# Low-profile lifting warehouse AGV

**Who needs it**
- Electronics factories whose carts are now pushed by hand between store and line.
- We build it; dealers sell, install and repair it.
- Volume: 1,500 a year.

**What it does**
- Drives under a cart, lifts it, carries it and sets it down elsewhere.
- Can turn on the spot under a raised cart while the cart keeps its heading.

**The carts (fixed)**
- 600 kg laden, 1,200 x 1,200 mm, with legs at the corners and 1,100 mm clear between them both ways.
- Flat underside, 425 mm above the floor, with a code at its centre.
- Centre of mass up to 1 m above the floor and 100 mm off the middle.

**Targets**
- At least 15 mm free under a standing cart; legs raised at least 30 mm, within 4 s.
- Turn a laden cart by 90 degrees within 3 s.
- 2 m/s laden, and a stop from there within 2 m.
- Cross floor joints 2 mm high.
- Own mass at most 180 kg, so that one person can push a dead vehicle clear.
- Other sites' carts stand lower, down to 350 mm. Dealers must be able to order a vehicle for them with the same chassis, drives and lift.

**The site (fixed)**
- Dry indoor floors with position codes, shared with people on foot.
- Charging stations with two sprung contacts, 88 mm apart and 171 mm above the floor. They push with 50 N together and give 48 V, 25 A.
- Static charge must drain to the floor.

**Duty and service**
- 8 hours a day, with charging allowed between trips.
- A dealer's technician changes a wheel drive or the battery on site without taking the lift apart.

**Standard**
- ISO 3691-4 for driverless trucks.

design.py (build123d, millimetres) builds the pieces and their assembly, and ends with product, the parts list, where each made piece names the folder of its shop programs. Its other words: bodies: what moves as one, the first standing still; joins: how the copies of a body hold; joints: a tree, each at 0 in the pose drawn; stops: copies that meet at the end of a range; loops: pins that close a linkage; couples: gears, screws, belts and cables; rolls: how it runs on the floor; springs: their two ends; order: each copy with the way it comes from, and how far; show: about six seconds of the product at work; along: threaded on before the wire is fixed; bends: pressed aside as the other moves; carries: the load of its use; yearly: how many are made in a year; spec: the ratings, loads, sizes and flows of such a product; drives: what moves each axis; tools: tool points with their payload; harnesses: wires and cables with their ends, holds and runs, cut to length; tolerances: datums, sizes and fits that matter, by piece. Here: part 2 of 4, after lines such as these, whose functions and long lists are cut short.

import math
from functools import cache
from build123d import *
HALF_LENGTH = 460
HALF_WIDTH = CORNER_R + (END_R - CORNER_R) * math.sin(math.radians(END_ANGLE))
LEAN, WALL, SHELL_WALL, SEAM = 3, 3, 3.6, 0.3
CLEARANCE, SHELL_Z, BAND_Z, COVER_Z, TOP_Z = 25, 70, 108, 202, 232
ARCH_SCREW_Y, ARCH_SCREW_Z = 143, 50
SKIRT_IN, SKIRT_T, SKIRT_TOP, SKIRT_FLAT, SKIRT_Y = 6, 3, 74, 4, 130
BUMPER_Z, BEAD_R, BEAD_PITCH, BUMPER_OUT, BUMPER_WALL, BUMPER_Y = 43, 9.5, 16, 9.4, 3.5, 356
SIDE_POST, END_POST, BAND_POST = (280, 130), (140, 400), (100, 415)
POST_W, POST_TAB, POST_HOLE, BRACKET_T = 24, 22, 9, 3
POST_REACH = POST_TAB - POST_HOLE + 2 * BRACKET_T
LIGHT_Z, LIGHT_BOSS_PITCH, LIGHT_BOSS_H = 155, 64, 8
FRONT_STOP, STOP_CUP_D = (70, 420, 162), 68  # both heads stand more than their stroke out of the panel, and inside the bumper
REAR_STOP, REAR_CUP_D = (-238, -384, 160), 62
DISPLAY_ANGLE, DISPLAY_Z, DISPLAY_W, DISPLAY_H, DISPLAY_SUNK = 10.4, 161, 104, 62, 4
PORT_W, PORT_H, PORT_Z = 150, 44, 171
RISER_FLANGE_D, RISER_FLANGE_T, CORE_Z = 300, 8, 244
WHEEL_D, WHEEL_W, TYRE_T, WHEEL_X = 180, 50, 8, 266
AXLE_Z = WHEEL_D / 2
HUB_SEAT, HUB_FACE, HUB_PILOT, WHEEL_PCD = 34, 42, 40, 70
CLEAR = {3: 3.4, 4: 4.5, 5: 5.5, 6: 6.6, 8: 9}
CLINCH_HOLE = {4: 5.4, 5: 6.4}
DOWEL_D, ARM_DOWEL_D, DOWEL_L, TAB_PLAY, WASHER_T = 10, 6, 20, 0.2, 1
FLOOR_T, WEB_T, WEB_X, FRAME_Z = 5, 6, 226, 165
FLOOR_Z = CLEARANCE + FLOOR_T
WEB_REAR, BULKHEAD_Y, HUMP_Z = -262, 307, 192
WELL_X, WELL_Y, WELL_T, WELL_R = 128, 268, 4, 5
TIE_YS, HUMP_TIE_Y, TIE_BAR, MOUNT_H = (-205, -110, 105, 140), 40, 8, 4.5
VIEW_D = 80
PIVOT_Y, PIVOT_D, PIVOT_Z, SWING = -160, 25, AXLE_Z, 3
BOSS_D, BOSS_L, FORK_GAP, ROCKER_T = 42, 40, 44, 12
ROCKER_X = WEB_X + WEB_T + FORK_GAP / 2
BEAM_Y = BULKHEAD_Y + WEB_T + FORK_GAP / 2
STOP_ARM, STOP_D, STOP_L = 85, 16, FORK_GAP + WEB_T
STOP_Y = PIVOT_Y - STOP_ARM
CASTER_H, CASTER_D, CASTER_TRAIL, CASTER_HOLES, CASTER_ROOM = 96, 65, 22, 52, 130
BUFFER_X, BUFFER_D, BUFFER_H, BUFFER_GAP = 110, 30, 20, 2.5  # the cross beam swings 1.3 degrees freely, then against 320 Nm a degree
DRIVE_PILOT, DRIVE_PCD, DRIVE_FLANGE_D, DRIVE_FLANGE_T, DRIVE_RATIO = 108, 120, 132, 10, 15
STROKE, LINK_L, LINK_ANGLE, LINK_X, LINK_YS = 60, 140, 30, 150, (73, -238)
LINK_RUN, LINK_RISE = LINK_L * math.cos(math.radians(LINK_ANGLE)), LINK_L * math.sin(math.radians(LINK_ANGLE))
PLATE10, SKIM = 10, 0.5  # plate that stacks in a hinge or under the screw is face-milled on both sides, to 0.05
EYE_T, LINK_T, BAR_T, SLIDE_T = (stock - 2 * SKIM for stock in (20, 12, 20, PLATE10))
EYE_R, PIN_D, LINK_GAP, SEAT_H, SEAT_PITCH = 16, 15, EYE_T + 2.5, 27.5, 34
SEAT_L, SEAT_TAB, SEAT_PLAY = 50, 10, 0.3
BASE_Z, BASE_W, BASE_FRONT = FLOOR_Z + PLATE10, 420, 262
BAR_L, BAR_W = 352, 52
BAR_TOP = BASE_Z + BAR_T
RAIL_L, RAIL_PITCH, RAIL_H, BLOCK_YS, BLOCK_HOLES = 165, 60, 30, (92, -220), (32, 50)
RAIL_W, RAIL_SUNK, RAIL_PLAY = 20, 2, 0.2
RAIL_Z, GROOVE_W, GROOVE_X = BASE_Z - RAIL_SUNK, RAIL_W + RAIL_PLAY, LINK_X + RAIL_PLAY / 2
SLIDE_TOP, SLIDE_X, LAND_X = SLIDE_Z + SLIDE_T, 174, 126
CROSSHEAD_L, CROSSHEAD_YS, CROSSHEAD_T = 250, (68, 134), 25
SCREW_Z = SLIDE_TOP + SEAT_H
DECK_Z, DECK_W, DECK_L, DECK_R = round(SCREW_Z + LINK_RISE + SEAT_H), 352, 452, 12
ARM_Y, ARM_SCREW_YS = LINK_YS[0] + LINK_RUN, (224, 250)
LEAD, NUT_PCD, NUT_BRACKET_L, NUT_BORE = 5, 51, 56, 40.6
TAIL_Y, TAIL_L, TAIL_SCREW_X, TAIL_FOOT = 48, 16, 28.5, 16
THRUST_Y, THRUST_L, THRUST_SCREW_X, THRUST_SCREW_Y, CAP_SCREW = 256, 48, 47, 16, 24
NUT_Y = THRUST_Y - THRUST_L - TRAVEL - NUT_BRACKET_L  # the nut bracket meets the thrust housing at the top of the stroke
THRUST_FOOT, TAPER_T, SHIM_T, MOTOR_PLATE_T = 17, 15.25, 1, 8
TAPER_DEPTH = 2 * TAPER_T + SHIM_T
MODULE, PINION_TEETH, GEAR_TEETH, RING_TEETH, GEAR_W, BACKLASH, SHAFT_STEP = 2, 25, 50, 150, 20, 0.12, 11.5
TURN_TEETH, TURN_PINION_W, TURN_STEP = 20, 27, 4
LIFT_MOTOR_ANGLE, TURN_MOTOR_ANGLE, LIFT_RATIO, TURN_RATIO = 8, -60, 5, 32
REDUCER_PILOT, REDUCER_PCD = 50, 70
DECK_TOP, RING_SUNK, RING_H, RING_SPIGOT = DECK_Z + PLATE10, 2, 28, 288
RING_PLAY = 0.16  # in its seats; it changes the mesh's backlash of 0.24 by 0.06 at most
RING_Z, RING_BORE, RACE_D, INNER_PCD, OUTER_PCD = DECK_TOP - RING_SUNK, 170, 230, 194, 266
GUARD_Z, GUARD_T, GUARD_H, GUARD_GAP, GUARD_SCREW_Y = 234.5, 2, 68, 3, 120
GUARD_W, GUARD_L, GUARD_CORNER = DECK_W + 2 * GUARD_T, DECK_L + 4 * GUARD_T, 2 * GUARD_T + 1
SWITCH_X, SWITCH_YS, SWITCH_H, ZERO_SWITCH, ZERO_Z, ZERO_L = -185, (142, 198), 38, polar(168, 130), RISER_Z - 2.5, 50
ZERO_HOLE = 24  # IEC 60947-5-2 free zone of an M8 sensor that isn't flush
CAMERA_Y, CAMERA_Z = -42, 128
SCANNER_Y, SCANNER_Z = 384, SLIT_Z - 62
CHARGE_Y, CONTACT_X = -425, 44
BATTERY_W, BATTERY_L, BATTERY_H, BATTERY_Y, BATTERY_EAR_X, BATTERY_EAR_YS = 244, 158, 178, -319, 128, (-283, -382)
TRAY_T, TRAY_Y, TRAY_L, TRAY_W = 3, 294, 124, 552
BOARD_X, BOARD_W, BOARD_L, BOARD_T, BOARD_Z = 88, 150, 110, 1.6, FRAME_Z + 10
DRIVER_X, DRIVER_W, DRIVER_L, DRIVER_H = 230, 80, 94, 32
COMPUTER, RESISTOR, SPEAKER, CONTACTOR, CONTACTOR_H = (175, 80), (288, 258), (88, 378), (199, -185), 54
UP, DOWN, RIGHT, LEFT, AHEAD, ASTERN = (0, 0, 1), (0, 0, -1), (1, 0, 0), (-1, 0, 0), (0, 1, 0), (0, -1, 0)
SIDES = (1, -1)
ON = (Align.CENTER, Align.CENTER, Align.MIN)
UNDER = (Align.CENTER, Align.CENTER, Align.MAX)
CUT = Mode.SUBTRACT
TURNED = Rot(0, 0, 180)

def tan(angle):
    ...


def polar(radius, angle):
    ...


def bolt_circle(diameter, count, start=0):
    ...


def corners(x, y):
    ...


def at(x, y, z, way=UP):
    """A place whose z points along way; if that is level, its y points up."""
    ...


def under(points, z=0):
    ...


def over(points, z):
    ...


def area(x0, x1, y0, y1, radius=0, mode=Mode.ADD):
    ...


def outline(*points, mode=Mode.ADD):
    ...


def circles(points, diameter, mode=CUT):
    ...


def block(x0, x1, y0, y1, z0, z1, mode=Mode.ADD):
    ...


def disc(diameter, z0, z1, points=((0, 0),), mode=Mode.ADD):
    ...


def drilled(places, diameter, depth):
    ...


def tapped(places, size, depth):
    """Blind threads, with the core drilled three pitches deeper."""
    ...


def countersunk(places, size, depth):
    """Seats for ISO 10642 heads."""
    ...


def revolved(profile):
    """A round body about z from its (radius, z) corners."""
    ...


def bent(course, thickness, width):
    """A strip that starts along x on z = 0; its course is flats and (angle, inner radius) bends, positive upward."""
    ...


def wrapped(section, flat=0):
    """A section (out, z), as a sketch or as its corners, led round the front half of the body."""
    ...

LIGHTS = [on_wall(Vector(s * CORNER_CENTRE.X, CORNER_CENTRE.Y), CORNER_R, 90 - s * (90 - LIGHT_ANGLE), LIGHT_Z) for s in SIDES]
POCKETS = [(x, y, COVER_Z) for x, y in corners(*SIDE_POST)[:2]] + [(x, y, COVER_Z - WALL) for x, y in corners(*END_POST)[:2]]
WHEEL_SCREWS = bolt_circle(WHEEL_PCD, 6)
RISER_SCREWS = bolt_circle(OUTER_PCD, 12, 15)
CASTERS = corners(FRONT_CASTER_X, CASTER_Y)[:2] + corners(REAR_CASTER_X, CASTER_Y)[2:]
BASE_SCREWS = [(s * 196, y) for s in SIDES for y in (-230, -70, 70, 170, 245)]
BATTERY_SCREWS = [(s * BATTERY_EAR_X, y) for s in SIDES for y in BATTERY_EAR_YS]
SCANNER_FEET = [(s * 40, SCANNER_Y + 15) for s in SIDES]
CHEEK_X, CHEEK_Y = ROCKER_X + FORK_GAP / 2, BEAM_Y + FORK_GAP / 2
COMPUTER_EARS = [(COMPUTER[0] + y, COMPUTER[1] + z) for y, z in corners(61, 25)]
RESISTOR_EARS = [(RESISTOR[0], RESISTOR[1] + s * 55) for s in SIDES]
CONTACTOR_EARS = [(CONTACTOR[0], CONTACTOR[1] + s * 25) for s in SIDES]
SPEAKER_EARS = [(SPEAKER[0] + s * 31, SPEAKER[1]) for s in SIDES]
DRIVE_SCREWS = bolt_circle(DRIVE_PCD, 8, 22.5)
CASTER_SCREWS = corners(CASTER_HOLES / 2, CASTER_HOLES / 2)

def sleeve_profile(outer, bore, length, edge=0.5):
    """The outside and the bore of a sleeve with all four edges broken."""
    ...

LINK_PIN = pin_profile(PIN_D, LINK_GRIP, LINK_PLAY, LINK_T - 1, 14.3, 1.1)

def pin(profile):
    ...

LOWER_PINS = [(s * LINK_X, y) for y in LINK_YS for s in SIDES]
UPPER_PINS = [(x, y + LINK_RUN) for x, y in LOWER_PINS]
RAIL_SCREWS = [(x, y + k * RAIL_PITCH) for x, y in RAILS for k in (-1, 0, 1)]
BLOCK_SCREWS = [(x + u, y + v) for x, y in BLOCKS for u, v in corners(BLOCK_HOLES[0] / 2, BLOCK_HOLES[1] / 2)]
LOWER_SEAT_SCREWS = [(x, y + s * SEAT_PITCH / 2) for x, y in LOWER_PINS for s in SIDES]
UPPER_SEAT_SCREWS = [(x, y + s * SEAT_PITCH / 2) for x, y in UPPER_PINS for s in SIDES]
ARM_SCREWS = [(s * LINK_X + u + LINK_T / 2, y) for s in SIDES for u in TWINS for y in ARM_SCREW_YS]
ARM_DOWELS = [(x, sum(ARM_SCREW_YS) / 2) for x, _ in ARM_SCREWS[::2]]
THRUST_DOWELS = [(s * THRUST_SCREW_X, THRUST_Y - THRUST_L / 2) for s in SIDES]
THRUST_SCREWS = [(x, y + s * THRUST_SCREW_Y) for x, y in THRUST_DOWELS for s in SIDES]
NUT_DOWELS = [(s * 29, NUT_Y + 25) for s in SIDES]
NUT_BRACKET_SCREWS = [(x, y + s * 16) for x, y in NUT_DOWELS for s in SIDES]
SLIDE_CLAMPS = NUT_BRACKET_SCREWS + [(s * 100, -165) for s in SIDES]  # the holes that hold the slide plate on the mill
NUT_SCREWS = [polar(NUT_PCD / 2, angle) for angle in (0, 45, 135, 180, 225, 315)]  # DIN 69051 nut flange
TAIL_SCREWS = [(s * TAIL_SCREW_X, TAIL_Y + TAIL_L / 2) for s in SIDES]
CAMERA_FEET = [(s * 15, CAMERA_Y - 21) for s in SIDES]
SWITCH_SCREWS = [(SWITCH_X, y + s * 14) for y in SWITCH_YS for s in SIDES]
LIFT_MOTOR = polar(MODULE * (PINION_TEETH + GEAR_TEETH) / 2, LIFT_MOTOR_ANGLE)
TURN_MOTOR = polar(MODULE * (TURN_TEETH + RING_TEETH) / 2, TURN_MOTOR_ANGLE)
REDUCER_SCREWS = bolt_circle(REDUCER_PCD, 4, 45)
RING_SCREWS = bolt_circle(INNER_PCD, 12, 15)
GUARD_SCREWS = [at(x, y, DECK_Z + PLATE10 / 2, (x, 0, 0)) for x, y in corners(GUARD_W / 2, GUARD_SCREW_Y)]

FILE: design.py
def make_lift_base():
    with BuildPart() as part:
        with BuildSketch():
            area(-BASE_W / 2, BASE_W / 2, -270, BASE_FRONT, 10)
            area(-123, 123, -300, -236, 6, CUT)  # the battery stands here
            for s in SIDES:
                area(s * 58, s * 300, -43, 43, 8, CUT)  # the drive motors swing here
            Circle(VIEW_D / 2, mode=CUT)
            circles(BASE_SCREWS, CLEAR[5])
            circles(RAIL_SCREWS + CAMERA_FEET, 5)
            circles(SWITCH_SCREWS + CONTACTOR_EARS, 4)
            circles(TAIL_SCREWS, 6)
            circles(THRUST_SCREWS, 8)
        extrude(amount=PLATE10)
        with Locations(*[(s * GROOVE_X, 0, PLATE10) for s in SIDES]):
            Box(GROOVE_W, 600, RAIL_SUNK, align=UNDER, mode=CUT)  # milled in one set-up; the four rails are pushed against the inner walls
        countersunk(under(ARM_SCREWS), 6, PLATE10)
    return part.part


def make_thrust_bar():
    """Closes the screw's pull between the thrust housing and the arm brackets, so that the base doesn't bend."""
    belly = THRUST_Y - THRUST_L - 3
    with BuildPart() as part:
        with BuildSketch():
            area(-BAR_L / 2, BAR_L / 2, BASE_FRONT - BAR_W, BASE_FRONT, 3)
            outline((-57, belly), (57, belly), (117, belly + 10), (-117, belly + 10))
            circles(THRUST_SCREWS, CLEAR[8])
            circles(ARM_SCREWS, CLEAR[6])
            circles(THRUST_DOWELS, DOWEL_D)
            circles(ARM_DOWELS, ARM_DOWEL_D)
        extrude(amount=BAR_T)
    return part.part


def seat_slots(points):
    with Locations(*points):
        Rectangle(EYE_T + SEAT_PLAY, SEAT_TAB + SEAT_PLAY, mode=CUT)


def make_slide_plate():
    """Its top, and the lands at z = 0 that lie on the carriages, are face-milled after welding."""
    with BuildPart() as part:
        with BuildSketch(Plane.XY.offset(-SKIM)):
            area(-SLIDE_X, SLIDE_X, 45, 135, 6)
            area(-SLIDE_X, SLIDE_X, -235, -132, 6)
            for s in SIDES:
                area(s * LAND_X, s * SLIDE_X, -267, -200, 6)
                outline((s * 37, 60), (s * 37, -140), (s * 110, -140), (s * 59, -108), (s * 59, 60))  # ties between camera and motor
            area(-37, 37, 0, TAIL_Y + TAIL_L + 3, 4, CUT)
            area(-120, 120, -280, -195, 30, CUT)
            seat_slots(LOWER_PINS)
            circles(BLOCK_SCREWS, CLEAR[5])
            circles(SLIDE_CLAMPS, CLEAR[8])
            circles(NUT_DOWELS, DOWEL_D)
        extrude(amount=SLIDE_T + SKIM)
        for s in SIDES:
            block(s * LAND_X, s * (SLIDE_X + 1), -300, 300, -SKIM, 0, CUT)
        countersunk(under(LOWER_SEAT_SCREWS), 8, SLIDE_T)
    return part.part


def make_crosshead():
    """Welded under the slide plate from carriage to carriage: the screw's 11 kN tilt the nut by about 0.5 mrad."""
    with BuildPart() as part:
        with BuildSketch():
            area(-CROSSHEAD_L / 2, CROSSHEAD_L / 2, *CROSSHEAD_YS, 3)
            circles(NUT_DOWELS, DOWEL_D + 1)
        extrude(amount=CROSSHEAD_T)
        countersunk(under(NUT_BRACKET_SCREWS), 8, CROSSHEAD_T)
    return part.part


def make_deck():
    with BuildPart() as part:
        with BuildSketch():
            RectangleRounded(DECK_W, DECK_L, DECK_R)
            Circle(RING_BORE / 2 - 2, mode=CUT)
            circles([TURN_MOTOR], REDUCER_PILOT)  # H7 pilot of a size 60 reducer
            circles(RING_SCREWS, 8)
            circles([ZERO_SWITCH], 8.2)
            seat_slots(UPPER_PINS)
        extrude(amount=PLATE10)
        drilled([(0, 0, PLATE10)], RACE_D + RING_PLAY, RING_SUNK)  # seat of the slewing ring; with the reducer's pilot it sets the gears' mesh
        bore_mouth(RACE_D + RING_PLAY, PLATE10)
        countersunk(over(UPPER_SEAT_SCREWS, PLATE10), 8, PLATE10)
        countersunk([(TURN_MOTOR[0] + x, TURN_MOTOR[1] + y, PLATE10) for x, y in REDUCER_SCREWS], 5, PLATE10)
        tapped([Pos(0, 0, -DECK_Z) * place * Pos(0, 0, -GUARD_T) for place in GUARD_SCREWS], 3, 8)
    return part.part


GUARD_HOLES = [((0, 0), RISER_FLANGE_D + 2 * GUARD_GAP), (TURN_MOTOR, 26), (ZERO_SWITCH, ZERO_HOLE)]


def make_gear_guard():
    """A folded hood on the deck: its lid covers the turntable's gears, and its skirt stays inside the covers over the whole stroke."""
    with BuildPart() as part:
        for plane, span, length in ((Plane.XZ, GUARD_W, GUARD_L), (Plane.YZ, GUARD_L, GUARD_W)):
            with BuildSketch(plane):
                area(-span / 2, span / 2, -2 * GUARD_H, GUARD_T, 2 * GUARD_T)
                area(GUARD_T - span / 2, span / 2 - GUARD_T, -2 * GUARD_H, 0, GUARD_T, CUT)
                area(-span, span, -3 * GUARD_H, -GUARD_H, mode=CUT)
            extrude(amount=length / 2 - GUARD_CORNER, both=True)
        for point, diameter in GUARD_HOLES:
            disc(diameter, 0, GUARD_T, [point], CUT)
        countersunk([Pos(0, 0, -GUARD_Z) * place for place in GUARD_SCREWS], 3, GUARD_T)
    return part.part


def eyes(points, diameter, thickness):
    """Reamed H7 holes with a lead-in at both mouths."""
    for x, y in points:
        add(Pos(x, y) * revolved([(0, thickness), (0, 0), *sleeve_profile(0, diameter, thickness)[1]]), mode=CUT)


def make_hinge_seat():
    """Its foot is milled square to the eye."""
    half = SEAT_L / 2
    with BuildPart() as part:
        with BuildSketch() as sketch:
            outline((-half, 0), (half, 0), (half, 22), (9, SEAT_H + 17), (-9, SEAT_H + 17), (-half, 22))
            fillet([v for v in sketch.vertices() if v.Y > 1], 14)
            area(-SEAT_TAB / 2, SEAT_TAB / 2, -5, 0)
        extrude(amount=EYE_T)
        eyes([(0, SEAT_H)], PIN_D + 2, EYE_T)
        tapped([at(s * SEAT_PITCH / 2, 0, EYE_T / 2, ASTERN) for s in SIDES], 8, 13.5)
    return part.part


def link(length, thickness, hole, stations):
    with BuildPart() as part:
        with BuildSketch():
            with Locations((length / 2, 0)):
                SlotCenterToCenter(length, 2 * EYE_R)
        extrude(amount=thickness)
        eyes([(x, 0) for x in stations], hole, thickness)
    return part.part


def make_link_plate():
    return link(LINK_L, LINK_T, PIN_D, (0, LINK_L / 2, LINK_L))


def make_swing_arm():
    return link(LINK_L / 2, EYE_T, PIN_D + 2, (0, LINK_L / 2))


def make_arm_bracket():
    """Reaches back over the rail's end to the swing arm's pin, which is its origin; the lowered deck lands on its horn."""
    foot, horn, (near, far) = BAR_TOP - SCREW_Z, DECK_Z - SCREW_Z, (y - ARM_Y for y in ARM_SCREW_YS)
    with BuildPart() as part:
        with BuildSketch() as sketch:
            outline((0, -EYE_R), (near - 10, -EYE_R), (near - 10, foot), (far + 10, foot), (far + 10, -EYE_R), (near + 2, horn / 2),
                    (near + 2, horn), (near - 10, horn), (near - 10, EYE_R), (0, EYE_R))
            fillet([v for v in sketch.vertices() if v.X > 1 and foot + 1 < v.Y < horn - 1], 8)
            Circle(EYE_R)
        extrude(amount=LINK_T)
        eyes([(0, 0)], PIN_D, LINK_T)
        tapped([at(x, foot, LINK_T / 2, ASTERN) for x in (near, far)], 6, 13)
        drilled([at((near + far) / 2, foot, LINK_T / 2, ASTERN)], ARM_DOWEL_D, 12)  # in the milled foot; the dowel takes the screw's pull
    return part.part


def make_link_pin():
    return pin(LINK_PIN)


def bore_mouth(diameter, z):
    with Locations((0, 0, z)):
        Cone(diameter / 2, diameter / 2 + 0.5, 0.5, align=UNDER, mode=CUT)


def make_nut_bracket():
    """The nut's flange bears on its top. The nut floats 0.3 each way in the bore, and is tightened where the screw has centred it."""
    with BuildPart() as part:
        with BuildSketch() as sketch:
            area(-38, 38, -SEAT_H, 27)
            fillet(sketch.vertices().group_by(Axis.Y)[-1], 14)
            Circle(NUT_BORE / 2, mode=CUT)
        extrude(amount=NUT_BRACKET_L)
        bore_mouth(NUT_BORE, NUT_BRACKET_L)
        tapped(over(NUT_SCREWS, NUT_BRACKET_L), 6, 12)
        tapped([at(x, -SEAT_H, NUT_Y + NUT_BRACKET_L - y, ASTERN) for x, y in NUT_BRACKET_SCREWS], 8, 17.5)
        drilled([at(x, -SEAT_H, NUT_Y + NUT_BRACKET_L - y, ASTERN) for x, y in NUT_DOWELS], DOWEL_D, 12)
    return part.part


def make_thrust_housing():
    foot = BAR_TOP - SCREW_Z
    with BuildPart() as part:
        with BuildSketch() as sketch:
            area(-57, 57, foot, foot + THRUST_FOOT)
            area(-33, 33, foot, 33)
            fillet([v for v in sketch.vertices() if abs(v.X) < 40], 6.5)
            Circle(20, mode=CUT)
        extrude(amount=THRUST_L)
        drilled([(0, 0, THRUST_L)], 47, TAPER_DEPTH)  # H7 for two 30204 bearings and their shim
        bore_mouth(47, THRUST_L)
        tapped(over(corners(CAP_SCREW, CAP_SCREW), THRUST_L), 6, 14)
        drilled([at(x, foot, THRUST_L / 2 + z, ASTERN) for x, z in corners(THRUST_SCREW_X, THRUST_SCREW_Y)], CLEAR[8], THRUST_FOOT)
        drilled([at(x, foot, THRUST_L / 2, ASTERN) for x, y in THRUST_DOWELS], DOWEL_D, THRUST_FOOT)
    return part.part


def make_tail_housing():
    """It shifts 0.3 each way on its screws, which are tightened with the nut run back to it."""
    foot = BASE_Z - SCREW_Z
    with BuildPart() as part:
        with BuildSketch() as sketch:
            half = [(35, foot), (35, foot + TAIL_FOOT), (15, foot + TAIL_FOOT), (22, -8), (22, 22)]
            outline(*half, *[(-x, y) for x, y in half[::-1]])
            fillet([v for v in sketch.vertices() if abs(v.X) < 30], 6.5)
            Circle(16, mode=CUT)  # H7 for a 6002 bearing, free to slide
        extrude(amount=TAIL_L)
        bore_mouth(32, TAIL_L)
        drilled([at(x, foot, TAIL_L / 2, ASTERN) for x, y in TAIL_SCREWS], CLEAR[6], TAIL_FOOT)
    return part.part


def make_motor_plate():
    """Caps the thrust bearings and carries the lift gearmotor; seen from the front."""
    x, y = -LIFT_MOTOR[0], LIFT_MOTOR[1]
    with BuildPart() as part:
        with BuildSketch():
            area(x - 34, 34, -34, y + 34, 6)
            Circle(21, mode=CUT)
            circles([(x, y)], REDUCER_PILOT)  # H7 pilot of a size 60 reducer
        extrude(amount=MOTOR_PLATE_T)
        countersunk(over(corners(CAP_SCREW, CAP_SCREW), MOTOR_PLATE_T), 6, MOTOR_PLATE_T)
        countersunk([(x + u, y + v, MOTOR_PLATE_T) for u, v in REDUCER_SCREWS], 5, MOTOR_PLATE_T)
    return part.part


def gear_outline(teeth):
    """Involute teeth of 20 degrees; one points along x."""
    pitch = MODULE * teeth / 2
    base, root, tip = pitch * math.cos(math.radians(20)), pitch - 1.25 * MODULE, pitch + MODULE
    involute = lambda r: math.tan(a := math.acos(min(base / r, 1))) - a
    half = lambda r: math.degrees((math.pi * MODULE / 2 - BACKLASH) / (2 * pitch) + involute(pitch) - involute(r))
    start = max(base, root)
    edges = []
    for k in range(teeth):
        point = lambda r, side, tooth=k: (*polar(r, 360 * tooth / teeth + side * half(r)), 0)
        for side in (-1, 1):
            edges.append(Edge.make_three_point_arc(point(start, side), point(pitch, side), point(tip, side)))
            if start > root:
                edges.append(Edge.make_line(point(root, side), point(start, side)))
        edges += [Edge.make_line(point(tip, -1), point(tip, 1)), Edge.make_line(point(root, 1), point(root, -1, k + 1))]
    return Face(Wire.combine(edges)[0])


KEY_W, KEY_RISE, PINION_BORE, TURN_BORE, GEAR_BORE = 5, 2.3, 14, 16, 17


def spur_gear(teeth, bore, width=GEAR_W):
    with BuildPart() as part:
        extrude(gear_outline(teeth), width, UP)
        eyes([(0, 0)], bore, width)
        block(0, bore / 2 + KEY_RISE, -KEY_W / 2, KEY_W / 2, 0, width, CUT)  # DIN 6885 keyway
    return part.part


def make_turn_pinion():
    return spur_gear(TURN_TEETH, TURN_BORE, TURN_PINION_W)


def make_pinion():
    return spur_gear(PINION_TEETH, PINION_BORE)


def make_screw_gear():
    return spur_gear(GEAR_TEETH, GEAR_BORE)


# ---------------------------------------------------------------- Carriers and boards

CAMERA_COURSE, CAMERA_BRACKET_W = [27, (90, BRACKET_T), CAMERA_Z + 34 - BASE_Z], 56
SCANNER_COURSE, SCANNER_BRACKET_W = [20, (90, BRACKET_T), SCANNER_Z + 38 - FLOOR_Z], 98
CHANNEL_W, CHANNEL_D, CHANNEL_H = 48, 24, PORT_Z + 14 - FLOOR_Z
CHARGE_COURSE = [CHANNEL_D - 2 * BRACKET_T, (90, BRACKET_T), CHANNEL_W - 4 * BRACKET_T, (90, BRACKET_T), CHANNEL_D - 2 * BRACKET_T]
CHANNEL = Plane((CHANNEL_W / 2, CHARGE_Y + CHANNEL_D, FLOOR_Z + CHANNEL_H / 2), ASTERN, LEFT).location
CAMERA_SCREWS = corners(20, 21)
SCANNER_SCREWS = [(s * 22, SCANNER_Z + 30) for s in SIDES]
CHARGE_SCREWS = [(s * 9, 0) for s in SIDES]
POLES = [(s * CONTACT_X, 0) for s in SIDES]
CONTACT_SCREWS = [(x + s * 14, y) for x, y in POLES for s in SIDES]


def upright(course, width, foot_holes, leg_holes, leg_size):
    """An angle whose leg's outer face stands at the end of its foot; holes as (from the leg, across) and (across, height)."""
    face = course[0] + 2 * BRACKET_T
    with BuildPart() as part:
        add(bent(course, BRACKET_T, width))
        disc(CLEAR[5], 0, BRACKET_T, [(face - x, y) for x, y in foot_holes], CUT)
        drilled([at(face, y, z, RIGHT) for y, z in leg_holes], CLEAR[leg_size], BRACKET_T)
    return part.part


def upright_at(course, y, z, angle):
    return Pos(0, y, z) * Rot(0, 0, angle) * Pos(-course[0] - 2 * BRACKET_T, 0, 0)


def make_camera_bracket():
    return upright(CAMERA_COURSE, CAMERA_BRACKET_W, [(CAMERA_Y - y, x) for x, y in CAMERA_FEET], [(x, CAMERA_Z + z - BASE_Z) for x, z in CAMERA_SCREWS], 4)


def make_scanner_bracket():
    return upright(SCANNER_COURSE, SCANNER_BRACKET_W, [(y - SCANNER_Y + BRACKET_T, x) for x, y in SCANNER_FEET],
                   [(x, z - FLOOR_Z) for x, z in SCANNER_SCREWS], 4)


def make_charge_bracket():
    """A channel welded upright on the floor; in an overrun its flanges meet the battery long before the live screws can."""
    with BuildPart() as part:
        add(bent(CHARGE_COURSE, BRACKET_T, CHANNEL_H))
        drilled([CHANNEL.inverse() * at(x, CHARGE_Y, PORT_Z, ASTERN) for x, _ in CHARGE_SCREWS], CLEAR[5], BRACKET_T)
    return part.part


CHARGE_BLOCK, CONTACT, CONTACT_SEAT, POLE_L, POLE_HOLE = (144, 38, 24), (46, 20, 6), 7, 10, 11
LUG_Z = CONTACT_SEAT - POLE_L  # a cable's lug is clamped on a brass spacer, clear of the plastic


def make_charge_block():
    with BuildPart() as part:
        with BuildSketch():
            RectangleRounded(*CHARGE_BLOCK[:2], 4)
        extrude(amount=CHARGE_BLOCK[2])
        with BuildSketch(Plane.XY.offset(CONTACT_SEAT)):
            with Locations(*POLES):
                RectangleRounded(CONTACT[0] + 2, CONTACT[1] + 4, 6)
        extrude(amount=CHARGE_BLOCK[2], mode=CUT)
        disc(CLEAR[5], 0, CONTACT_SEAT, CONTACT_SCREWS, CUT)
        disc(POLE_HOLE, 0, CONTACT_SEAT, POLES, CUT)
        tapped(under(CHARGE_SCREWS), 5, 14)
    return part.part


def make_charge_contact():
    with BuildPart() as part:
        with BuildSketch():
            RectangleRounded(*CONTACT[:2], 5)
            circles([(x - CONTACT_X, y) for x, y in CONTACT_SCREWS[:2] + POLES[:1]], 5)
        extrude(amount=CONTACT[2])
    return part.part


BOARD_HOLES = corners(BOARD_W / 2 - 6, BOARD_L / 2 - 6) + [(0, 0)]
STANDOFFS = [(s * BOARD_X + x, TRAY_Y + y) for s in SIDES for x, y in BOARD_HOLES]
DRIVER_EARS = corners(30, DRIVER_L / 2 + 5)
DRIVER_SCREWS = [(s * DRIVER_X + x, TRAY_Y + y) for s in SIDES for x, y in DRIVER_EARS]
TRAY_SCREWS = [(s * (WELL_X + POST_REACH), BULKHEAD_Y - 15) for s in SIDES]
TRAY_TIE_XS, TRAY_TIE_YS = (-5, -90, -175), (250, 268)
TRAY_NOTCHES, TRAY_NOTCH_Y = {"right": (178, 24), "middle": (0, 20), "left": (-178, 24)}, 262  # x and width
FUSE_PEGS = [(s * 28, 14) for s in SIDES]
CONVERTER, THERMAL_PAD_W = (-62, -32), 25  # on the power board
LIGHT_BOARD, LIGHT_BOARD_HOLES = (18, 78), [(0, s * LIGHT_BOSS_PITCH / 2) for s in SIDES]


def make_tray():
    with BuildPart() as part:
        with BuildSketch():
            area(-TRAY_W / 2, TRAY_W / 2, TRAY_Y - TRAY_L / 2, TRAY_Y + TRAY_L / 2, 8)
            circles(TRAY_SCREWS, CLEAR[5])
            circles(DRIVER_SCREWS, CLINCH_HOLE[4])
            circles(STANDOFFS, 4.2)
            for x, width in TRAY_NOTCHES.values():  # cables dive here, under the skirt of the gear guard
                area(x - width / 2, x + width / 2, 200, TRAY_NOTCH_Y, 6, CUT)
            with Locations(*[Pos(x, TRAY_Y + TRAY_L / 2 - 5) for x in (*TRAY_TIE_XS, DRIVER_X)],
                           *[Pos(s * (TRAY_W / 2 - 5), y) * Rot(0, 0, 90) for s, y in zip(SIDES, TRAY_TIE_YS)]):
                SlotOverall(10, 3, mode=CUT)
        extrude(amount=TRAY_T)
    return part.part


def bare_board(width, length, holes):
    with BuildPart() as part:
        with BuildSketch():
            Rectangle(width, length)
            circles(holes, 3.2)
        extrude(amount=BOARD_T)
    return part.part


def make_power_board():
    with BuildPart() as part:
        add(bare_board(BOARD_W, BOARD_L, BOARD_HOLES))
        disc(2.4, 0, BOARD_T, FUSE_PEGS, CUT)
    return part.part


def make_control_board():
    return bare_board(BOARD_W, BOARD_L, BOARD_HOLES)


def make_light_board():
    return bare_board(*LIGHT_BOARD, LIGHT_BOARD_HOLES)


# ---------------------------------------------------------------- Standard parts


def hexagon(flats, z0, z1, mode=Mode.ADD):
    corners_ = [(*polar(flats / math.sqrt(3), 60 * k), z0) for k in range(6)]
    extrude(Face(Wire.make_polygon(corners_)), z1 - z0, UP, mode=mode)


def shank(size, length):
    return [(0, -length), (0.4 * size, -length), (size / 2, 0.1 * size - length)]


@cache
def make_cap_screw(size, length):
    head, key = {3: (5.5, 2.5), 4: (7, 3), 5: (8.5, 4), 6: (10, 5), 8: (13, 6)}[size]
    with BuildPart() as part:
        add(revolved(shank(size, length) + [(size / 2, 0), (head / 2, 0), (head / 2, 0.9 * size), (0.45 * head, size), (0, size)]))
        hexagon(key, 0.45 * size, size, CUT)
    return part.part


@cache
def make_button_screw(size, length):
    head, height = 1.9 * size, 0.55 * size
    with BuildPart() as part:
        add(revolved(shank(size, length) + [(size / 2, 0), (head / 2, 0), (head / 2, height), (0, height)]))
        fillet(part.edges().filter_by(GeomType.CIRCLE).sort_by(Axis.Z)[-1], 0.85 * height)
        hexagon(0.6 * size, 0.2 * size, height, CUT)
    return part.part


@cache
def make_countersunk_screw(size, length):
    with BuildPart() as part:
        add(revolved(shank(size, length) + [(size / 2, -0.62 * size), (1.12 * size, 0), (0, 0)]))
        hexagon(0.62 * size, -0.4 * size, 0, CUT)
    return part.part


@cache
def make_tapping_screw(size, length):
    with BuildPart() as part:
        add(revolved([(0, -length), (0.1 * size, -length), (size / 2, 0.8 * size - length), (size / 2, 0), (0.95 * size, 0),
                      (0.95 * size, 0.5 * size), (0.63 * size, 0.83 * size), (0, 0.83 * size)]))
        with Locations(Pos(0, 0, 0.83 * size), Pos(0, 0, 0.83 * size) * Rot(0, 0, 90)):
            Box(size, 0.2 * size, size, mode=CUT)
    return part.part


def make_clinch_nut(size):
    r, hole, body = size / 2, CLINCH_HOLE[size] / 2, {4: 7.9, 5: 8.7}[size] / 2
    return revolved([(r, -0.9), (hole, -0.9), (hole, 0), (body, 0), (body, 2), (r, 2)])


def make_stop_nut():
    with BuildPart() as part:
        hexagon(13, 0, 6.8)
        with Locations((0, 0, 6.8)):
            Cone(6.1, 5.2, 2.4, align=ON)
        disc(8, 0, 10, mode=CUT)
    return part.part


def make_dowel(diameter):
    r = diameter / 2
    return revolved([(0, 0), (r - 0.5, 0), (r, 1.5), (r, DOWEL_L - 1.5), (r - 0.5, DOWEL_L), (0, DOWEL_L)])


def make_bush(bore, wall, length, flange):
    """Its flange's underside is at z = 0."""
    r = bore / 2
    return revolved([(r, wall), (flange / 2, wall), (flange / 2, 0), (r + wall, 0), (r + wall, wall + 0.6 - length),
                     (r + wall - 0.2, wall - length), (r, wall - length)])


def make_circlip(groove, thickness, width):
    inner = groove / 2
    with BuildPart() as part:
        with BuildSketch():
            circles([(0, 0.2 * width)], groove + 1.6 * width, Mode.ADD)
            lugs = [polar(inner + 1.9, -90 + s * 200 / inner) for s in SIDES]
            circles(lugs, 4, Mode.ADD)
            circles(lugs, 1.7)
            Circle(inner, mode=CUT)
            area(-1.6, 1.6, -groove, 0, mode=CUT)
        extrude(amount=thickness)
    return part.part


def make_key(hub=GEAR_W):
    """DIN 6885 A 5 x 5, 2 shorter than its hub; along z, standing on x = 0."""
    with BuildPart() as part:
        with BuildSketch(Plane.YZ):
            SlotOverall(hub - 2, KEY_W, rotation=90)
        extrude(amount=KEY_W)
    return part.part


def key_at(diameter, hub=GEAR_W):
    """The key's place, from the shoulder that its gear stands on."""
    return Pos(diameter / 2 - 3, 0, hub / 2)


def shaft_end(diameter, z, hub=GEAR_W):
    """A keyed shaft end from its shoulder at z, with an M5 centre thread."""
    end = z + hub - 0.5
    with BuildPart() as part:
        add(revolved([(0, z), (diameter / 2, z), (diameter / 2, end - 0.5), (diameter / 2 - 0.5, end), (0, end)]))
        add(Pos(0, 0, z) * key_at(diameter, hub) * make_key(hub), mode=CUT)
        drilled([(0, 0, end)], 5, 12.5)
    return part.part


def make_thermal_pad():
    """Under the 24 V converter, squeezed between power board and tray."""
    with BuildPart() as part:
        Box(THERMAL_PAD_W, THERMAL_PAD_W, BOARD_Z - FRAME_Z - TRAY_T, align=ON)
    return part.part


def make_tie_mount():
    with BuildPart() as part:
        block(-9.5, 9.5, -9.5, 9.5, 0, 1.7)
        block(-5, 5, -5, 5, 0, MOUNT_H)
        block(-2.2, 2.2, -5, 5, 1.7, 3.3, CUT)
    return part.part


def make_beam_buffer():
    """A waisted cylinder between two bonded steel plates, on its stud."""
    r = BUFFER_D / 2
    return revolved(shank(6, FLOOR_T) + [(3, 0), (r, 0), (r, 2), (r - 0.5, 3), (r - 0.5, BUFFER_H - 3), (r, BUFFER_H - 2), (r, BUFFER_H), (0, BUFFER_H)])


def make_cover_plug():
    """Drawn free: 0.4 larger than its pocket."""
    return revolved([(0, 0), (8.2, 0), (8.2 - 8 * tan(2), -8), (5.5, -8), (5.5, -2), (0, -2)])


# ---------------------------------------------------------------- Bought drive units

SERVO_750, SERVO_400 = (80, 95, 38, 27), (60, 80, 32, 23)  # frame size; lengths of stator, brake and encoder


def servo_case(frame, z0, z1):
    with BuildPart() as case:
        block(-frame / 2, frame / 2, -frame / 2, frame / 2, z0, z1)
        chamfer(case.edges().filter_by(Axis.Z), frame / 8)
    return case.part


def make_stator(servo):
    """The flange is at z = 0, the cable outlet on +y."""
    frame, length = servo[:2]
    with BuildPart() as part:
        add(servo_case(frame, -length, 0))
        outlet(servo, "stator")
        disc(frame / 2 + 1, 12 - length, -12, mode=CUT)
        disc(20, -length, 0, mode=CUT)
    return part.part


def make_rotor(servo):
    frame, length, brake = servo[:3]
    with BuildPart() as part:
        disc(frame / 2, 13 - length, -13)
        disc(24, 12.05 - length, -12.05)
        disc(19.94, -length - brake + 2, 0)
        disc(frame / 2 + 6, -length - 12, -length - 8)  # brake disc
        disc(14, 0, 40)  # sun gear
    return part.part


def outlets(servo):
    """The middles of the lead outlets, and their half widths and lengths."""
    frame, length, brake, encoder = servo
    return {"stator": (Vector(0, frame / 2 + 6, -32), 11, 20), "brake": (Vector(0, frame / 2 + 2.5, -length - brake / 2), 6, 8),
            "encoder": (Vector(0, frame / 2 + 9, -length - brake - encoder / 2), 6, 8)}


def outlet(servo, name):
    middle, x, z = outlets(servo)[name]
    block(-x, x, servo[0] / 2 - 2, middle.Y + x / 2, middle.Z - z, middle.Z + z)


def make_brake(servo):
    frame, length, brake = servo[:3]
    with BuildPart() as part:
        add(servo_case(frame, -length - brake, -length))
        outlet(servo, "brake")
        disc(frame / 2 + 8, -length - 12.3, -length - 7.7, mode=CUT)
        disc(21, -length - brake, -length, mode=CUT)
    return part.part


def make_encoder(servo):
    with BuildPart() as part:
        add(servo_case(servo[0] - 4, -sum(servo[1:]), -sum(servo[1:3])))
        chamfer(part.edges().group_by(Axis.Z)[0], 2)
        outlet(servo, "encoder")
    return part.part


DRIVE_X = ROCKER_X + ROCKER_T / 2  # the hub reducer's flange seats on the rocker's outer face
DRIVE_BACK, DRIVE_FACE = 34, WHEEL_X + HUB_SEAT - DRIVE_X


def make_hub_reducer():
    pilot, flange = DRIVE_PILOT / 2, DRIVE_FLANGE_D / 2
    with BuildPart() as part:
        add(revolved([(10, -DRIVE_BACK), (38, -DRIVE_BACK), (38, -16), (pilot - 1, -7), (pilot, -6), (pilot, 0), (flange, 0), (flange, DRIVE_FLANGE_T),
                      (44.5, DRIVE_FLANGE_T), (44.5, 27), (32, 27), (32, 22), (37, 22), (37, -5), (10, -5)]))
        add(servo_case(SERVO_750[0], -DRIVE_BACK, 10 - DRIVE_BACK))
        disc(20, -DRIVE_BACK, 0, mode=CUT)
        disc(CLEAR[6], 0, DRIVE_FLANGE_T, DRIVE_SCREWS, CUT)
    return part.part


def make_hub_output():
    with BuildPart() as part:
        add(revolved([(0, -4.95), (36.95, -4.95), (36.95, 21.95), (31.95, 21.95), (31.95, 28), (43, 28), (43, DRIVE_FACE),
                      (HUB_PILOT / 2, DRIVE_FACE), (HUB_PILOT / 2, DRIVE_FACE + 2.5), (HUB_PILOT / 2 - 0.5, DRIVE_FACE + 3), (0, DRIVE_FACE + 3)]))
        disc(14.4, -5, 7, mode=CUT)
        drilled(over(WHEEL_SCREWS, DRIVE_FACE), 8, 11)
    return part.part


REDUCER_L, HEAD_DROP, HEAD_NECK = 70, 70, 46


def reducer(length):
    """A size 60 planetary stage with its flange at z = 0."""
    with BuildPart() as part:
        block(-30, 30, -30, 30, -14, 0)
        block(-30, 30, -30, 30, -length, -42)
        fillet(part.edges().filter_by(Axis.Z), 4)
        disc(59, -42, -14)
        disc(REDUCER_PILOT, 0, 3)
        disc(40, -41, -6, mode=CUT)
        disc(20, -REDUCER_L, 4, mode=CUT)
        drilled(over(REDUCER_SCREWS, 0), 5, 10)
    return part.part


def make_lift_reducer():
    return reducer(REDUCER_L)


def make_turn_reducer():
    """With a bevel stage that takes the motor from -x."""
    with BuildPart() as part:
        add(reducer(HEAD_DROP + 30))
        block(-HEAD_NECK, -26, -30, 30, -HEAD_DROP - 30, -HEAD_DROP + 28)
        drilled([at(-HEAD_NECK, 0, -HEAD_DROP, LEFT)], 20, HEAD_NECK)
        disc(36, -HEAD_DROP - 2, -HEAD_DROP + 17, mode=CUT)
    return part.part


def reducer_output(diameter, step, hub):
    with BuildPart() as part:
        disc(39.9, -40.95, -6.05)
        disc(14.4, -41, -29, mode=CUT)
        disc(19.9, -6.05, step)
        add(shaft_end(diameter, step, hub))
    return part.part


def make_lift_output():
    return reducer_output(PINION_BORE, SHAFT_STEP, GEAR_W)


def make_turn_output():
    with BuildPart() as part:
        add(reducer_output(TURN_BORE, TURN_STEP, TURN_PINION_W))
        disc(16, -HEAD_DROP + 10, -28)
        disc(34, -HEAD_DROP + 7.2, -HEAD_DROP + 16)  # crown wheel
    return part.part

# The ball screw lies along z, measured as the vehicle's y
SHOULDER_Y = THRUST_Y - SHIM_T - TAPER_T - 14
GEAR_Y = THRUST_Y + SHAFT_STEP
TAIL_BEARING_Y = TAIL_Y + 5


def make_ball_screw():
    with BuildPart() as part:
        add(revolved([(0, TAIL_Y + 1), (7, TAIL_Y + 1), (7.5, TAIL_Y + 1.5), (7.5, TAIL_BEARING_Y - 1.1), (7.15, TAIL_BEARING_Y - 1.1),
                      (7.15, TAIL_BEARING_Y), (7.5, TAIL_BEARING_Y), (7.5, TAIL_BEARING_Y + 9), (10, TAIL_BEARING_Y + 9), (12.5, TAIL_BEARING_Y + 12),
                      (12.5, SHOULDER_Y), (10, SHOULDER_Y), (10, GEAR_Y), (0, GEAR_Y)]))
        add(shaft_end(GEAR_BORE, GEAR_Y))
    return part.part


def make_ball_nut():
    with BuildPart() as part:
        with BuildSketch():
            Circle(31)
            Rectangle(62, 48, mode=Mode.INTERSECT)
            circles(NUT_SCREWS, CLEAR[6])
        extrude(amount=-10)
        disc(40, 0, 41)
        disc(25, -10, 41, mode=CUT)
    return part.part


def make_taper_cup():
    return revolved([(18.7, 0), (22.7, 0), (23.5, 0.8), (23.5, 12), (21.4, 12)])


def make_taper_cone():
    """With its rollers and cage."""
    return revolved([(10, 1.25), (18.95, 1.25), (21.37, 12), (16, 13), (15, TAPER_T), (10, TAPER_T)])


def make_lock_nut():
    with BuildPart() as part:
        add(revolved([(10, 0), (13, 0), (16, 1.7), (16, 6), (13.5, 6), (13, 7.7), (10, 7.7)]))
        with PolarLocations(16, 4):
            Box(4, 4, 12, mode=CUT)
    return part.part


def rail_section(play=0):
    half = [(10 + play, -play), (10 + play, 7 + play), (7.3 + play, 9 + play), (7.3 + play, 11 - play), (10 + play, 13.5 - play), (10 + play, 17.5 + play)]
    outline(*half, *[(-x, z) for x, z in half[::-1]])


def make_rail():
    with BuildPart() as part:
        with BuildSketch(Plane.XZ):
            rail_section()
        extrude(amount=RAIL_L / 2, both=True)
        with Locations(*[(0, k * RAIL_PITCH, 17.5) for k in (-1, 0, 1)]):
            CounterBoreHole(3, 4.75, 8.5)
    return part.part


def make_rail_block():
    with BuildPart() as part:
        block(-22, 22, -32.6, 32.6, 4.6, RAIL_H)
        block(-21, 21, -46.1, 46.1, 5, RAIL_H - 1)  # end caps and wipers
        with BuildSketch(Plane.XZ):
            rail_section(0.03)
        extrude(amount=50, both=True, mode=CUT)
        drilled(over(corners(BLOCK_HOLES[0] / 2, BLOCK_HOLES[1] / 2), RAIL_H), 5, 6)
    return part.part


def raceway(play):
    """The ball row, drawn as a ridge on the inner ring."""
    r = RACE_D / 2 + play
    return [(r, RING_H / 2 - 5), (r + 5, RING_H / 2), (r, RING_H / 2 + 5)]


def make_inner_ring():
    with BuildPart() as part:
        add(revolved([(RING_BORE / 2, 0), (RACE_D / 2, 0), *raceway(0), (RACE_D / 2, RING_H - 4), (RING_BORE / 2, RING_H - 4)]))
        with Locations(*over(RING_SCREWS, RING_H - 4)):
            CounterBoreHole(CLEAR[8] / 2, 7, 8)
    return part.part


def make_gear_ring():
    with BuildPart() as part:
        extrude(Pos(0, 0, 4) * gear_outline(RING_TEETH), 16, UP)
        disc(RING_SPIGOT, 20, RING_H)
        add(revolved([(0, 0), (RACE_D / 2 + 0.05, 0), *raceway(0.05), (RACE_D / 2 + 0.05, RING_H), (0, RING_H)]), mode=CUT)
        drilled(over(RISER_SCREWS, RING_H), 8, 16)
    return part.part


def make_caster_plate():
    with BuildPart() as part:
        with BuildSketch(Plane.XY.offset(CASTER_H)):
            RectangleRounded(70, 70, 8)
            circles(CASTER_SCREWS, 8)
        extrude(amount=-8)
        disc(30, 80, CASTER_H - 8)
        disc(44, 75, 80)  # swivel race
    return part.part


def make_caster_fork():
    """One leg between the twin wheels."""
    axle = (-CASTER_TRAIL, CASTER_D / 2)
    with BuildPart() as part:
        with BuildSketch(Plane.YZ):
            outline((24, 72), (-27, 72), (axle[0] - 13, axle[1]), (axle[0] + 9, axle[1] - 9))
            circles([axle], 26, Mode.ADD)
            circles([axle], 12.1)
        extrude(amount=5, both=True)
        disc(58, 70, CASTER_H - 9)
        disc(30.1, 80, CASTER_H, mode=CUT)
        disc(44.1, 74.95, 80.05, mode=CUT)
    return part.part


def make_caster_wheels():
    with BuildPart() as part:
        for s in SIDES:
            disc(CASTER_D, s * 5.2, s * 25)
        fillet(part.edges().filter_by(GeomType.CIRCLE), 3)
        disc(12, -6, 6)
    return part.part


# ---------------------------------------------------------------- Bought electrics


def make_stop_button():
    """Collar and threaded neck; the panel's face is at z = 0."""
    with BuildPart() as part:
        disc(29.5, 0, 11)
        fillet(part.edges().group_by(Axis.Z)[-1], 1.2)
        disc(22, -13, 0)
        disc(18.3, 5, 11, mode=CUT)
    return part.part


def make_stop_head():
    with BuildPart() as part:
        disc(40, 20, 39)
        fillet(part.edges().group_by(Axis.Z)[-1], 9.5)
        fillet(part.edges().group_by(Axis.Z)[0], 1.5)
        disc(18, 10.2, 20)
    return part.part


def make_stop_ring():
    with BuildPart() as part:
        disc(29, -8, -2)
        disc(2.9, -8, -2, bolt_circle(29, 12), CUT)
        disc(22, -8, -2, mode=CUT)
    return part.part


TERMINAL_PITCH, TERMINAL_Y, TERMINAL_Z = 10, 19, -39


def make_stop_contacts():
    """Two NC blocks, each with a terminal at either end, on a coupling that latches onto the button's neck."""
    with BuildPart() as part:
        with BuildSketch(Plane.XY.offset(-13)):
            RectangleRounded(29.5, 29.5, 2)
        extrude(amount=-6)
        for s in SIDES:
            block(s * 0.15, s * (TERMINAL_PITCH - 0.15), -TERMINAL_Y, TERMINAL_Y, -47, -19)
        with Locations(*[(x, y, TERMINAL_Z) for x, y in corners(TERMINAL_PITCH / 2, TERMINAL_Y)]):
            Box(4.5, 12, 4.5, mode=CUT)  # wire entries
        drilled(under(corners(TERMINAL_PITCH / 2, 14), -47), 6.5, 1.5)  # terminal screws
    return part.part


def make_power_button():
    return revolved([(0, 2), (5.5, 2), (5.5, 1.5), (7, 1.5), (7, 2), (8.3, 2), (9, 0), (8, 0), (8, -15), (7, -15), (7, -26), (4, -26), (4, -33), (0, -33)])


def make_service_button():
    return revolved([(0, 3), (4, 3), (4, 1.5), (6.5, 1.5), (7, 0), (6, 0), (6, -12), (5, -12), (5, -20), (0, -20)])


def make_rescue_socket():
    return revolved([(2.8, 2), (5, 2), (5, 0), (4, 0), (4, -8), (3.25, -8), (3.25, -13), (0, -13), (0, 1), (1, 1), (1, -7), (2.8, -7)])


def make_panel_nut(flats, bore, height):
    with BuildPart() as part:
        hexagon(flats, 0, height)
        disc(bore, 0, height, mode=CUT)
    return part.part


def make_display():
    with BuildPart() as part:
        with BuildSketch():
            RectangleRounded(DISPLAY_W, DISPLAY_H, 3)
        extrude(amount=2)
        block(7 - DISPLAY_W / 2, DISPLAY_W / 2 - 7, 6 - DISPLAY_H / 2, DISPLAY_H / 2 - 6, -7, 0)
        block(-47.5, 47.5, -27, 27, 1.7, 2, CUT)
        sockets(DISPLAY_SOCKETS)
    return part.part


def make_contact_strip():
    with BuildPart() as part:
        strip = wrapped([(-SKIRT_IN, BUMPER_Z - 7), (3 - SKIRT_IN, BUMPER_Z - 7), (3 - SKIRT_IN, BUMPER_Z + 7), (-SKIRT_IN, BUMPER_Z + 7)], SKIRT_FLAT)
        add(strip.split(Plane.XZ.offset(-BUMPER_Y - 10), Keep.BOTTOM))
        with Locations(at(0, HALF_LENGTH - 4, BUMPER_Z, AHEAD)):
            Cylinder(4, 9, align=UNDER)
    return part.part


def make_camera():
    """Looks along +z through its ring light; its back bears on the bracket at y = CAMERA_Y."""
    with BuildPart() as part:
        with BuildSketch(Plane.XY.offset(1)):
            area(-28, 28, CAMERA_Y, 28, 4)
        extrude(amount=36)
        add(revolved([(0, 37), (27, 37), (27, 44), (24, 44), (23, 41), (10, 41), (10, 46), (8, 46), (0, 44)]))
        drilled([at(x, CAMERA_Y, z, ASTERN) for x, z in CAMERA_SCREWS[:2]], 4, 9)
    return part.part


def make_scanner():
    with BuildPart() as part:
        block(-30, 30, 0, 60, 0, 48)
        fillet(part.edges().filter_by(Axis.Z), 4)
        add(Pos(0, 30, 0) * revolved([(0, 48), (27, 48), (24, 78), (25, 78), (25, 84), (22, 86), (0, 86)]))
        drilled([at(x, 0, z - SCANNER_Z, ASTERN) for x, z in SCANNER_SCREWS], 4, 9)
    return part.part


def cased(width, length, height, ears, size, thickness=3):
    """A case that stands on z = 0, with a lug out to each of its screws."""
    with BuildPart() as part:
        with BuildSketch():
            RectangleRounded(width, length, 3)
        extrude(amount=height)
        chamfer(part.edges().group_by(Axis.Z)[-1], 1)
        with BuildSketch():
            for x, y in ears:
                area(x - size - 2, x + size + 2, y - size - 2, y + size + 2)
            circles(ears, CLEAR[size])
        extrude(amount=thickness)
    return part.part


PLUG_SIZES = {"XT60": (16, 8.6), "XT90": (21.5, 10.5), "RJ45": (14, 13.5), "pluggable 5.08 5": (26, 15.5), "JST XH 4": (12.6, 6),
              **{f"Micro-Fit 2x{n}": (3 * n + 1.4, 7.4) for n in (1, 2, 5, 6, 12)}}
BATTERY_SOCKETS = {"main": ("XT90", at(BATTERY_W / 2, 30, 150, RIGHT)), "charge": ("XT60", at(BATTERY_W / 2, -35, 150, RIGHT)),
                   "logic": ("Micro-Fit 2x1", at(BATTERY_W / 2, 60, 160, RIGHT)), "data": ("Micro-Fit 2x2", at(-BATTERY_W / 2, 45, 150, LEFT))}
DRIVER_SOCKETS = {"supply": ("XT60", at(0, DRIVER_L / 2, 17, AHEAD)), "chopper": ("XT60", at(DRIVER_W / 2, 5, 20, RIGHT)),
                  **{("motor", s): ("pluggable 5.08 5", at(s * 24, -DRIVER_L / 2, 18, ASTERN)) for s in SIDES},
                  **{("encoder", s): ("Micro-Fit 2x2", at(s * 5.5, -DRIVER_L / 2, 18, ASTERN)) for s in SIDES},
                  **{("bus", s): ("Micro-Fit 2x6", at(s * DRIVER_W / 2, 32, 22, (s, 0, 0))) for s in SIDES}}
COMPUTER_SOCKETS = {"supply": ("Micro-Fit 2x2", at(-56, 5, 22, LEFT)), **{k: ("RJ45", at(25 - 20 * k, 40, 21, AHEAD)) for k in (1, 2)}}
SAFETY_SOCKETS = {"signals": ("Micro-Fit 2x12", at(5, 40, 15, AHEAD)), "scanner": ("Micro-Fit 2x5", at(56, 0, 18, RIGHT))}
DISPLAY_SOCKETS = {"serial": ("JST XH 4", at(-35, 0, -7, DOWN))}


def sockets(listed):
    for kind, place in listed.values():
        with Locations(place):
            Box(*PLUG_SIZES[kind], 6, align=UNDER, mode=CUT)
            Box(PLUG_SIZES[kind][0] / 2, 1.5, 6, align=UNDER)  # contacts


def from_centre(points, centre):
    return [(x - centre[0], y - centre[1]) for x, y in points]


def make_battery():
    with BuildPart() as part:
        add(cased(BATTERY_W, BATTERY_L, BATTERY_H, from_centre(BATTERY_SCREWS, (0, BATTERY_Y)), 5, 5))
        for s in SIDES:
            block(s * 70, s * 100, -45, 45, BATTERY_H - 12, BATTERY_H, CUT)  # grips
        sockets(BATTERY_SOCKETS)
    return part.part


def make_driver():
    with BuildPart() as part:
        add(cased(DRIVER_W, DRIVER_L, DRIVER_H, DRIVER_EARS, 4))
        with Locations((0, 0, DRIVER_H)), GridLocations(8, 0, 8, 1):
            Box(4, DRIVER_L - 16, 6, mode=CUT)
        sockets(DRIVER_SOCKETS)
    return part.part


def make_computer():
    with BuildPart() as part:
        add(cased(112, 80, 34, from_centre(COMPUTER_EARS, COMPUTER), 4))
        with Locations((0, 0, 34)), GridLocations(8, 0, 12, 1):
            Box(4, 66, 6, mode=CUT)
        with Locations(at(49, 40, 24, AHEAD)):
            Cone(4.5, 3.5, 70, align=ON)  # wireless aerial
        sockets(COMPUTER_SOCKETS)
    return part.part


def make_safety_controller():
    with BuildPart() as part:
        add(cased(112, 80, 30, from_centre(COMPUTER_EARS, COMPUTER), 4))
        sockets(SAFETY_SOCKETS)
    return part.part


CONTACTOR_POLES = [(0, -11), (0, 11)]


def make_contactor():
    with BuildPart() as part:
        add(cased(38, 40, CONTACTOR_H - 4, from_centre(CONTACTOR_EARS, CONTACTOR), 4))
        disc(11, CONTACTOR_H - 4, CONTACTOR_H, CONTACTOR_POLES)
        block(-16, 16, -1, 1, CONTACTOR_H - 4, CONTACTOR_H + 8)  # barrier between the poles
        drilled(over(CONTACTOR_POLES, CONTACTOR_H), 5, 9)
    return part.part


def make_brake_resistor():
    return cased(40, 100, 26, from_centre(RESISTOR_EARS, RESISTOR), 4)


def make_speaker():
    with BuildPart() as part:
        add(cased(52, 48, 22, from_centre(SPEAKER_EARS, SPEAKER), 4))
        with Locations((0, 0, 22)):
            Cone(7, 20, 5, align=UNDER, mode=CUT)
    return part.part


def make_lift_switch():
    return cased(18, 16, SWITCH_H, from_centre(SWITCH_SCREWS[:2], (SWITCH_X, SWITCH_YS[0])), 4)


def make_zero_switch():
    with BuildPart() as part:
        disc(8, -ZERO_L, 0)
    return part.part


# ---------------------------------------------------------------- Places

ENDS = (Location(), TURNED)
DRIVES = [at(s * DRIVE_X, 0, AXLE_Z, (s, 0, 0)) for s in SIDES]
DRIVE_MOTORS = [place * Pos(0, 0, -DRIVE_BACK) for place in DRIVES]
WHEELS = [at(s * WHEEL_X, 0, AXLE_Z, (s, 0, 0)) for s in SIDES]
PIVOTS = [at(s * ROCKER_X, PIVOT_Y, PIVOT_Z, (s, 0, 0)) for s in SIDES] + [at(0, BEAM_Y, PIVOT_Z, AHEAD)]
CASTER_SEATS = [Pos(x, y) * Rot(0, 0, 0 if y > 0 else 45) for x, y in CASTERS]  # the rear ones are turned, so that their screws clear the rockers
CHEEKS = [at(x, PIVOT_Y, 0, RIGHT) for x in (CHEEK_X, -CHEEK_X - WEB_T)] + [at(0, CHEEK_Y + WEB_T, 0, ASTERN)]
STOPS = [at(s * (WEB_X + WEB_T), STOP_Y, PIVOT_Z, (s, 0, 0)) for s in SIDES] + [at(-STOP_ARM, BULKHEAD_Y + WEB_T, PIVOT_Z, AHEAD)]
FLIP = Rot(180, 0, 0)
SCREW = at(0, 0, SCREW_Z, AHEAD)
GEAR = SCREW * Pos(0, 0, GEAR_Y) * Rot(0, 0, 180 - LIFT_MOTOR_ANGLE)
LIFT_DRIVE = at(LIFT_MOTOR[0], THRUST_Y, SCREW_Z + LIFT_MOTOR[1], AHEAD)
LIFT_SERVO = LIFT_DRIVE * Pos(0, 0, -REDUCER_L)
TURN_DRIVE = Pos(*TURN_MOTOR, DECK_Z)
TURN_SERVO = TURN_DRIVE * at(-HEAD_NECK, 0, -HEAD_DROP, RIGHT)
OUTPUTS = [LIFT_DRIVE * Rot(0, 0, 180 - LIFT_MOTOR_ANGLE), TURN_DRIVE * Rot(0, 0, TURN_MOTOR_ANGLE + 180 / TURN_TEETH)]
PINION, TURN_PINION = OUTPUTS[0] * Pos(0, 0, SHAFT_STEP), OUTPUTS[1] * Pos(0, 0, TURN_STEP)
SHAFT_ENDS = [PINION * Pos(0, 0, GEAR_W), TURN_PINION * Pos(0, 0, TURN_PINION_W), GEAR * Pos(0, 0, GEAR_W)]
TAPERS = [SCREW * Pos(0, 0, THRUST_Y - TAPER_DEPTH), SCREW * Pos(0, 0, THRUST_Y - SHIM_T) * FLIP]
MID_Y, MID_Z = LINK_YS[0] + LINK_RUN / 2, SCREW_Z + LINK_RISE / 2
HINGES = [at(x, y, z, (-x, 0, 0)) for x, y, z in  # lower four, upper four, the swing arms' tips and their roots
          [(x, y, SCREW_Z) for x, y in LOWER_PINS] + [(x, y, SCREW_Z + LINK_RISE) for x, y in UPPER_PINS]
          + [(s * LINK_X, MID_Y, MID_Z) for s in SIDES] + [(s * LINK_X, ARM_Y, SCREW_Z) for s in SIDES]]
STOP_BUTTONS = [at(*FRONT_STOP, AHEAD), at(*REAR_STOP, ASTERN)]
CHARGE = at(0, CHARGE_Y, PORT_Z, ASTERN)
LIGHT_BOARDS = [place * Pos(0, 0, -LIGHT_BOSS_H - BOARD_T) for place in LIGHTS]
COVER_SCREWS = [end * Pos(x, y, z + WALL) for end in ENDS for x, y, z in POCKETS]
WEB_OUT = WEB_X + WEB_T
BATTERY_AT, COMPUTER_AT = Pos(0, BATTERY_Y, FLOOR_Z), at(-WEB_OUT, *COMPUTER, LEFT)
SAFETY_AT, CONTACTOR_AT = at(WEB_OUT, *COMPUTER, RIGHT), Pos(*CONTACTOR, BASE_Z)
TRAY_TOP = FRAME_Z + TRAY_T
DRIVERS = [Pos(s * DRIVER_X, TRAY_Y, TRAY_TOP) for s in SIDES]
FRAME_NUTS = (under(corners(*SIDE_POST) + corners(*END_POST), COVER_Z - WALL - BRACKET_T) + under(corners(*BAND_POST), BAND_Z - WALL - BRACKET_T)
              + under(TRAY_SCREWS, FRAME_Z - BRACKET_T)
              + [at(x, y, ARCH_SCREW_Z, (-x, 0, 0)) for x, y in corners(HALF_WIDTH - SKIRT_IN - SKIRT_T, ARCH_SCREW_Y)])
POST_FACE = END_POST[1] + POST_REACH - BRACKET_T
MOUNTS = {  # what each tie mount sticks to, and its plane, with x along the bundle
    "deck": ("Deck-1", Plane((-105, -76, DECK_Z), (-5, 1, 0), DOWN)),
    **{f"tray {name}": ("Tray-1", Plane((TRAY_NOTCHES[name][0], TRAY_NOTCH_Y + 14, TRAY_TOP), ASTERN, UP)) for name in ("middle", "left")},
    **{f"post {k}": (f"Tall post-{k}", Plane((x, y, 162 if y > 0 else 140), RIGHT, (0, -y, 0))) for k, (x, y) in enumerate(corners(END_POST[0], POST_FACE), 5)},
    **{f"{hand} {name}": (f"{hand.capitalize()} web-1", Plane((s * WEB_X, y, z), AHEAD, (-s, 0, 0)))
       for hand, s in zip(("right", "left"), SIDES) for name, y, z in (("web", 115, 128), ("hump", 0, 170), ("corner", 205, 130))},
    "loop": ("Left web-1", Plane((-WEB_X, -76, 135), (0, 1, 4), RIGHT)),
    "switches": ("Left web-1", Plane((-WEB_X, 220, 90), ASTERN, RIGHT)),
    "well": ("Caster well-2", Plane((-150, WELL_Y - WELL_T, 125), LEFT, ASTERN)),
    "floor": ("Floor-1", Plane((-55, -430, FLOOR_Z), RIGHT, UP)),
    "nose": ("Floor-1", Plane((-45, 425, FLOOR_Z), RIGHT, UP)),
    "channel": ("Charge bracket-1", Plane((0, CHARGE_Y, 125), RIGHT, ASTERN)),
    "housing": ("Thrust housing-1", Plane((-12, 226, SCREW_Z + 33), (-2, -1, 0), UP)),
    "post scanner": ("Tall post-5", Plane((END_POST[0], POST_FACE, 95), (5, 0, 2), ASTERN)),
}
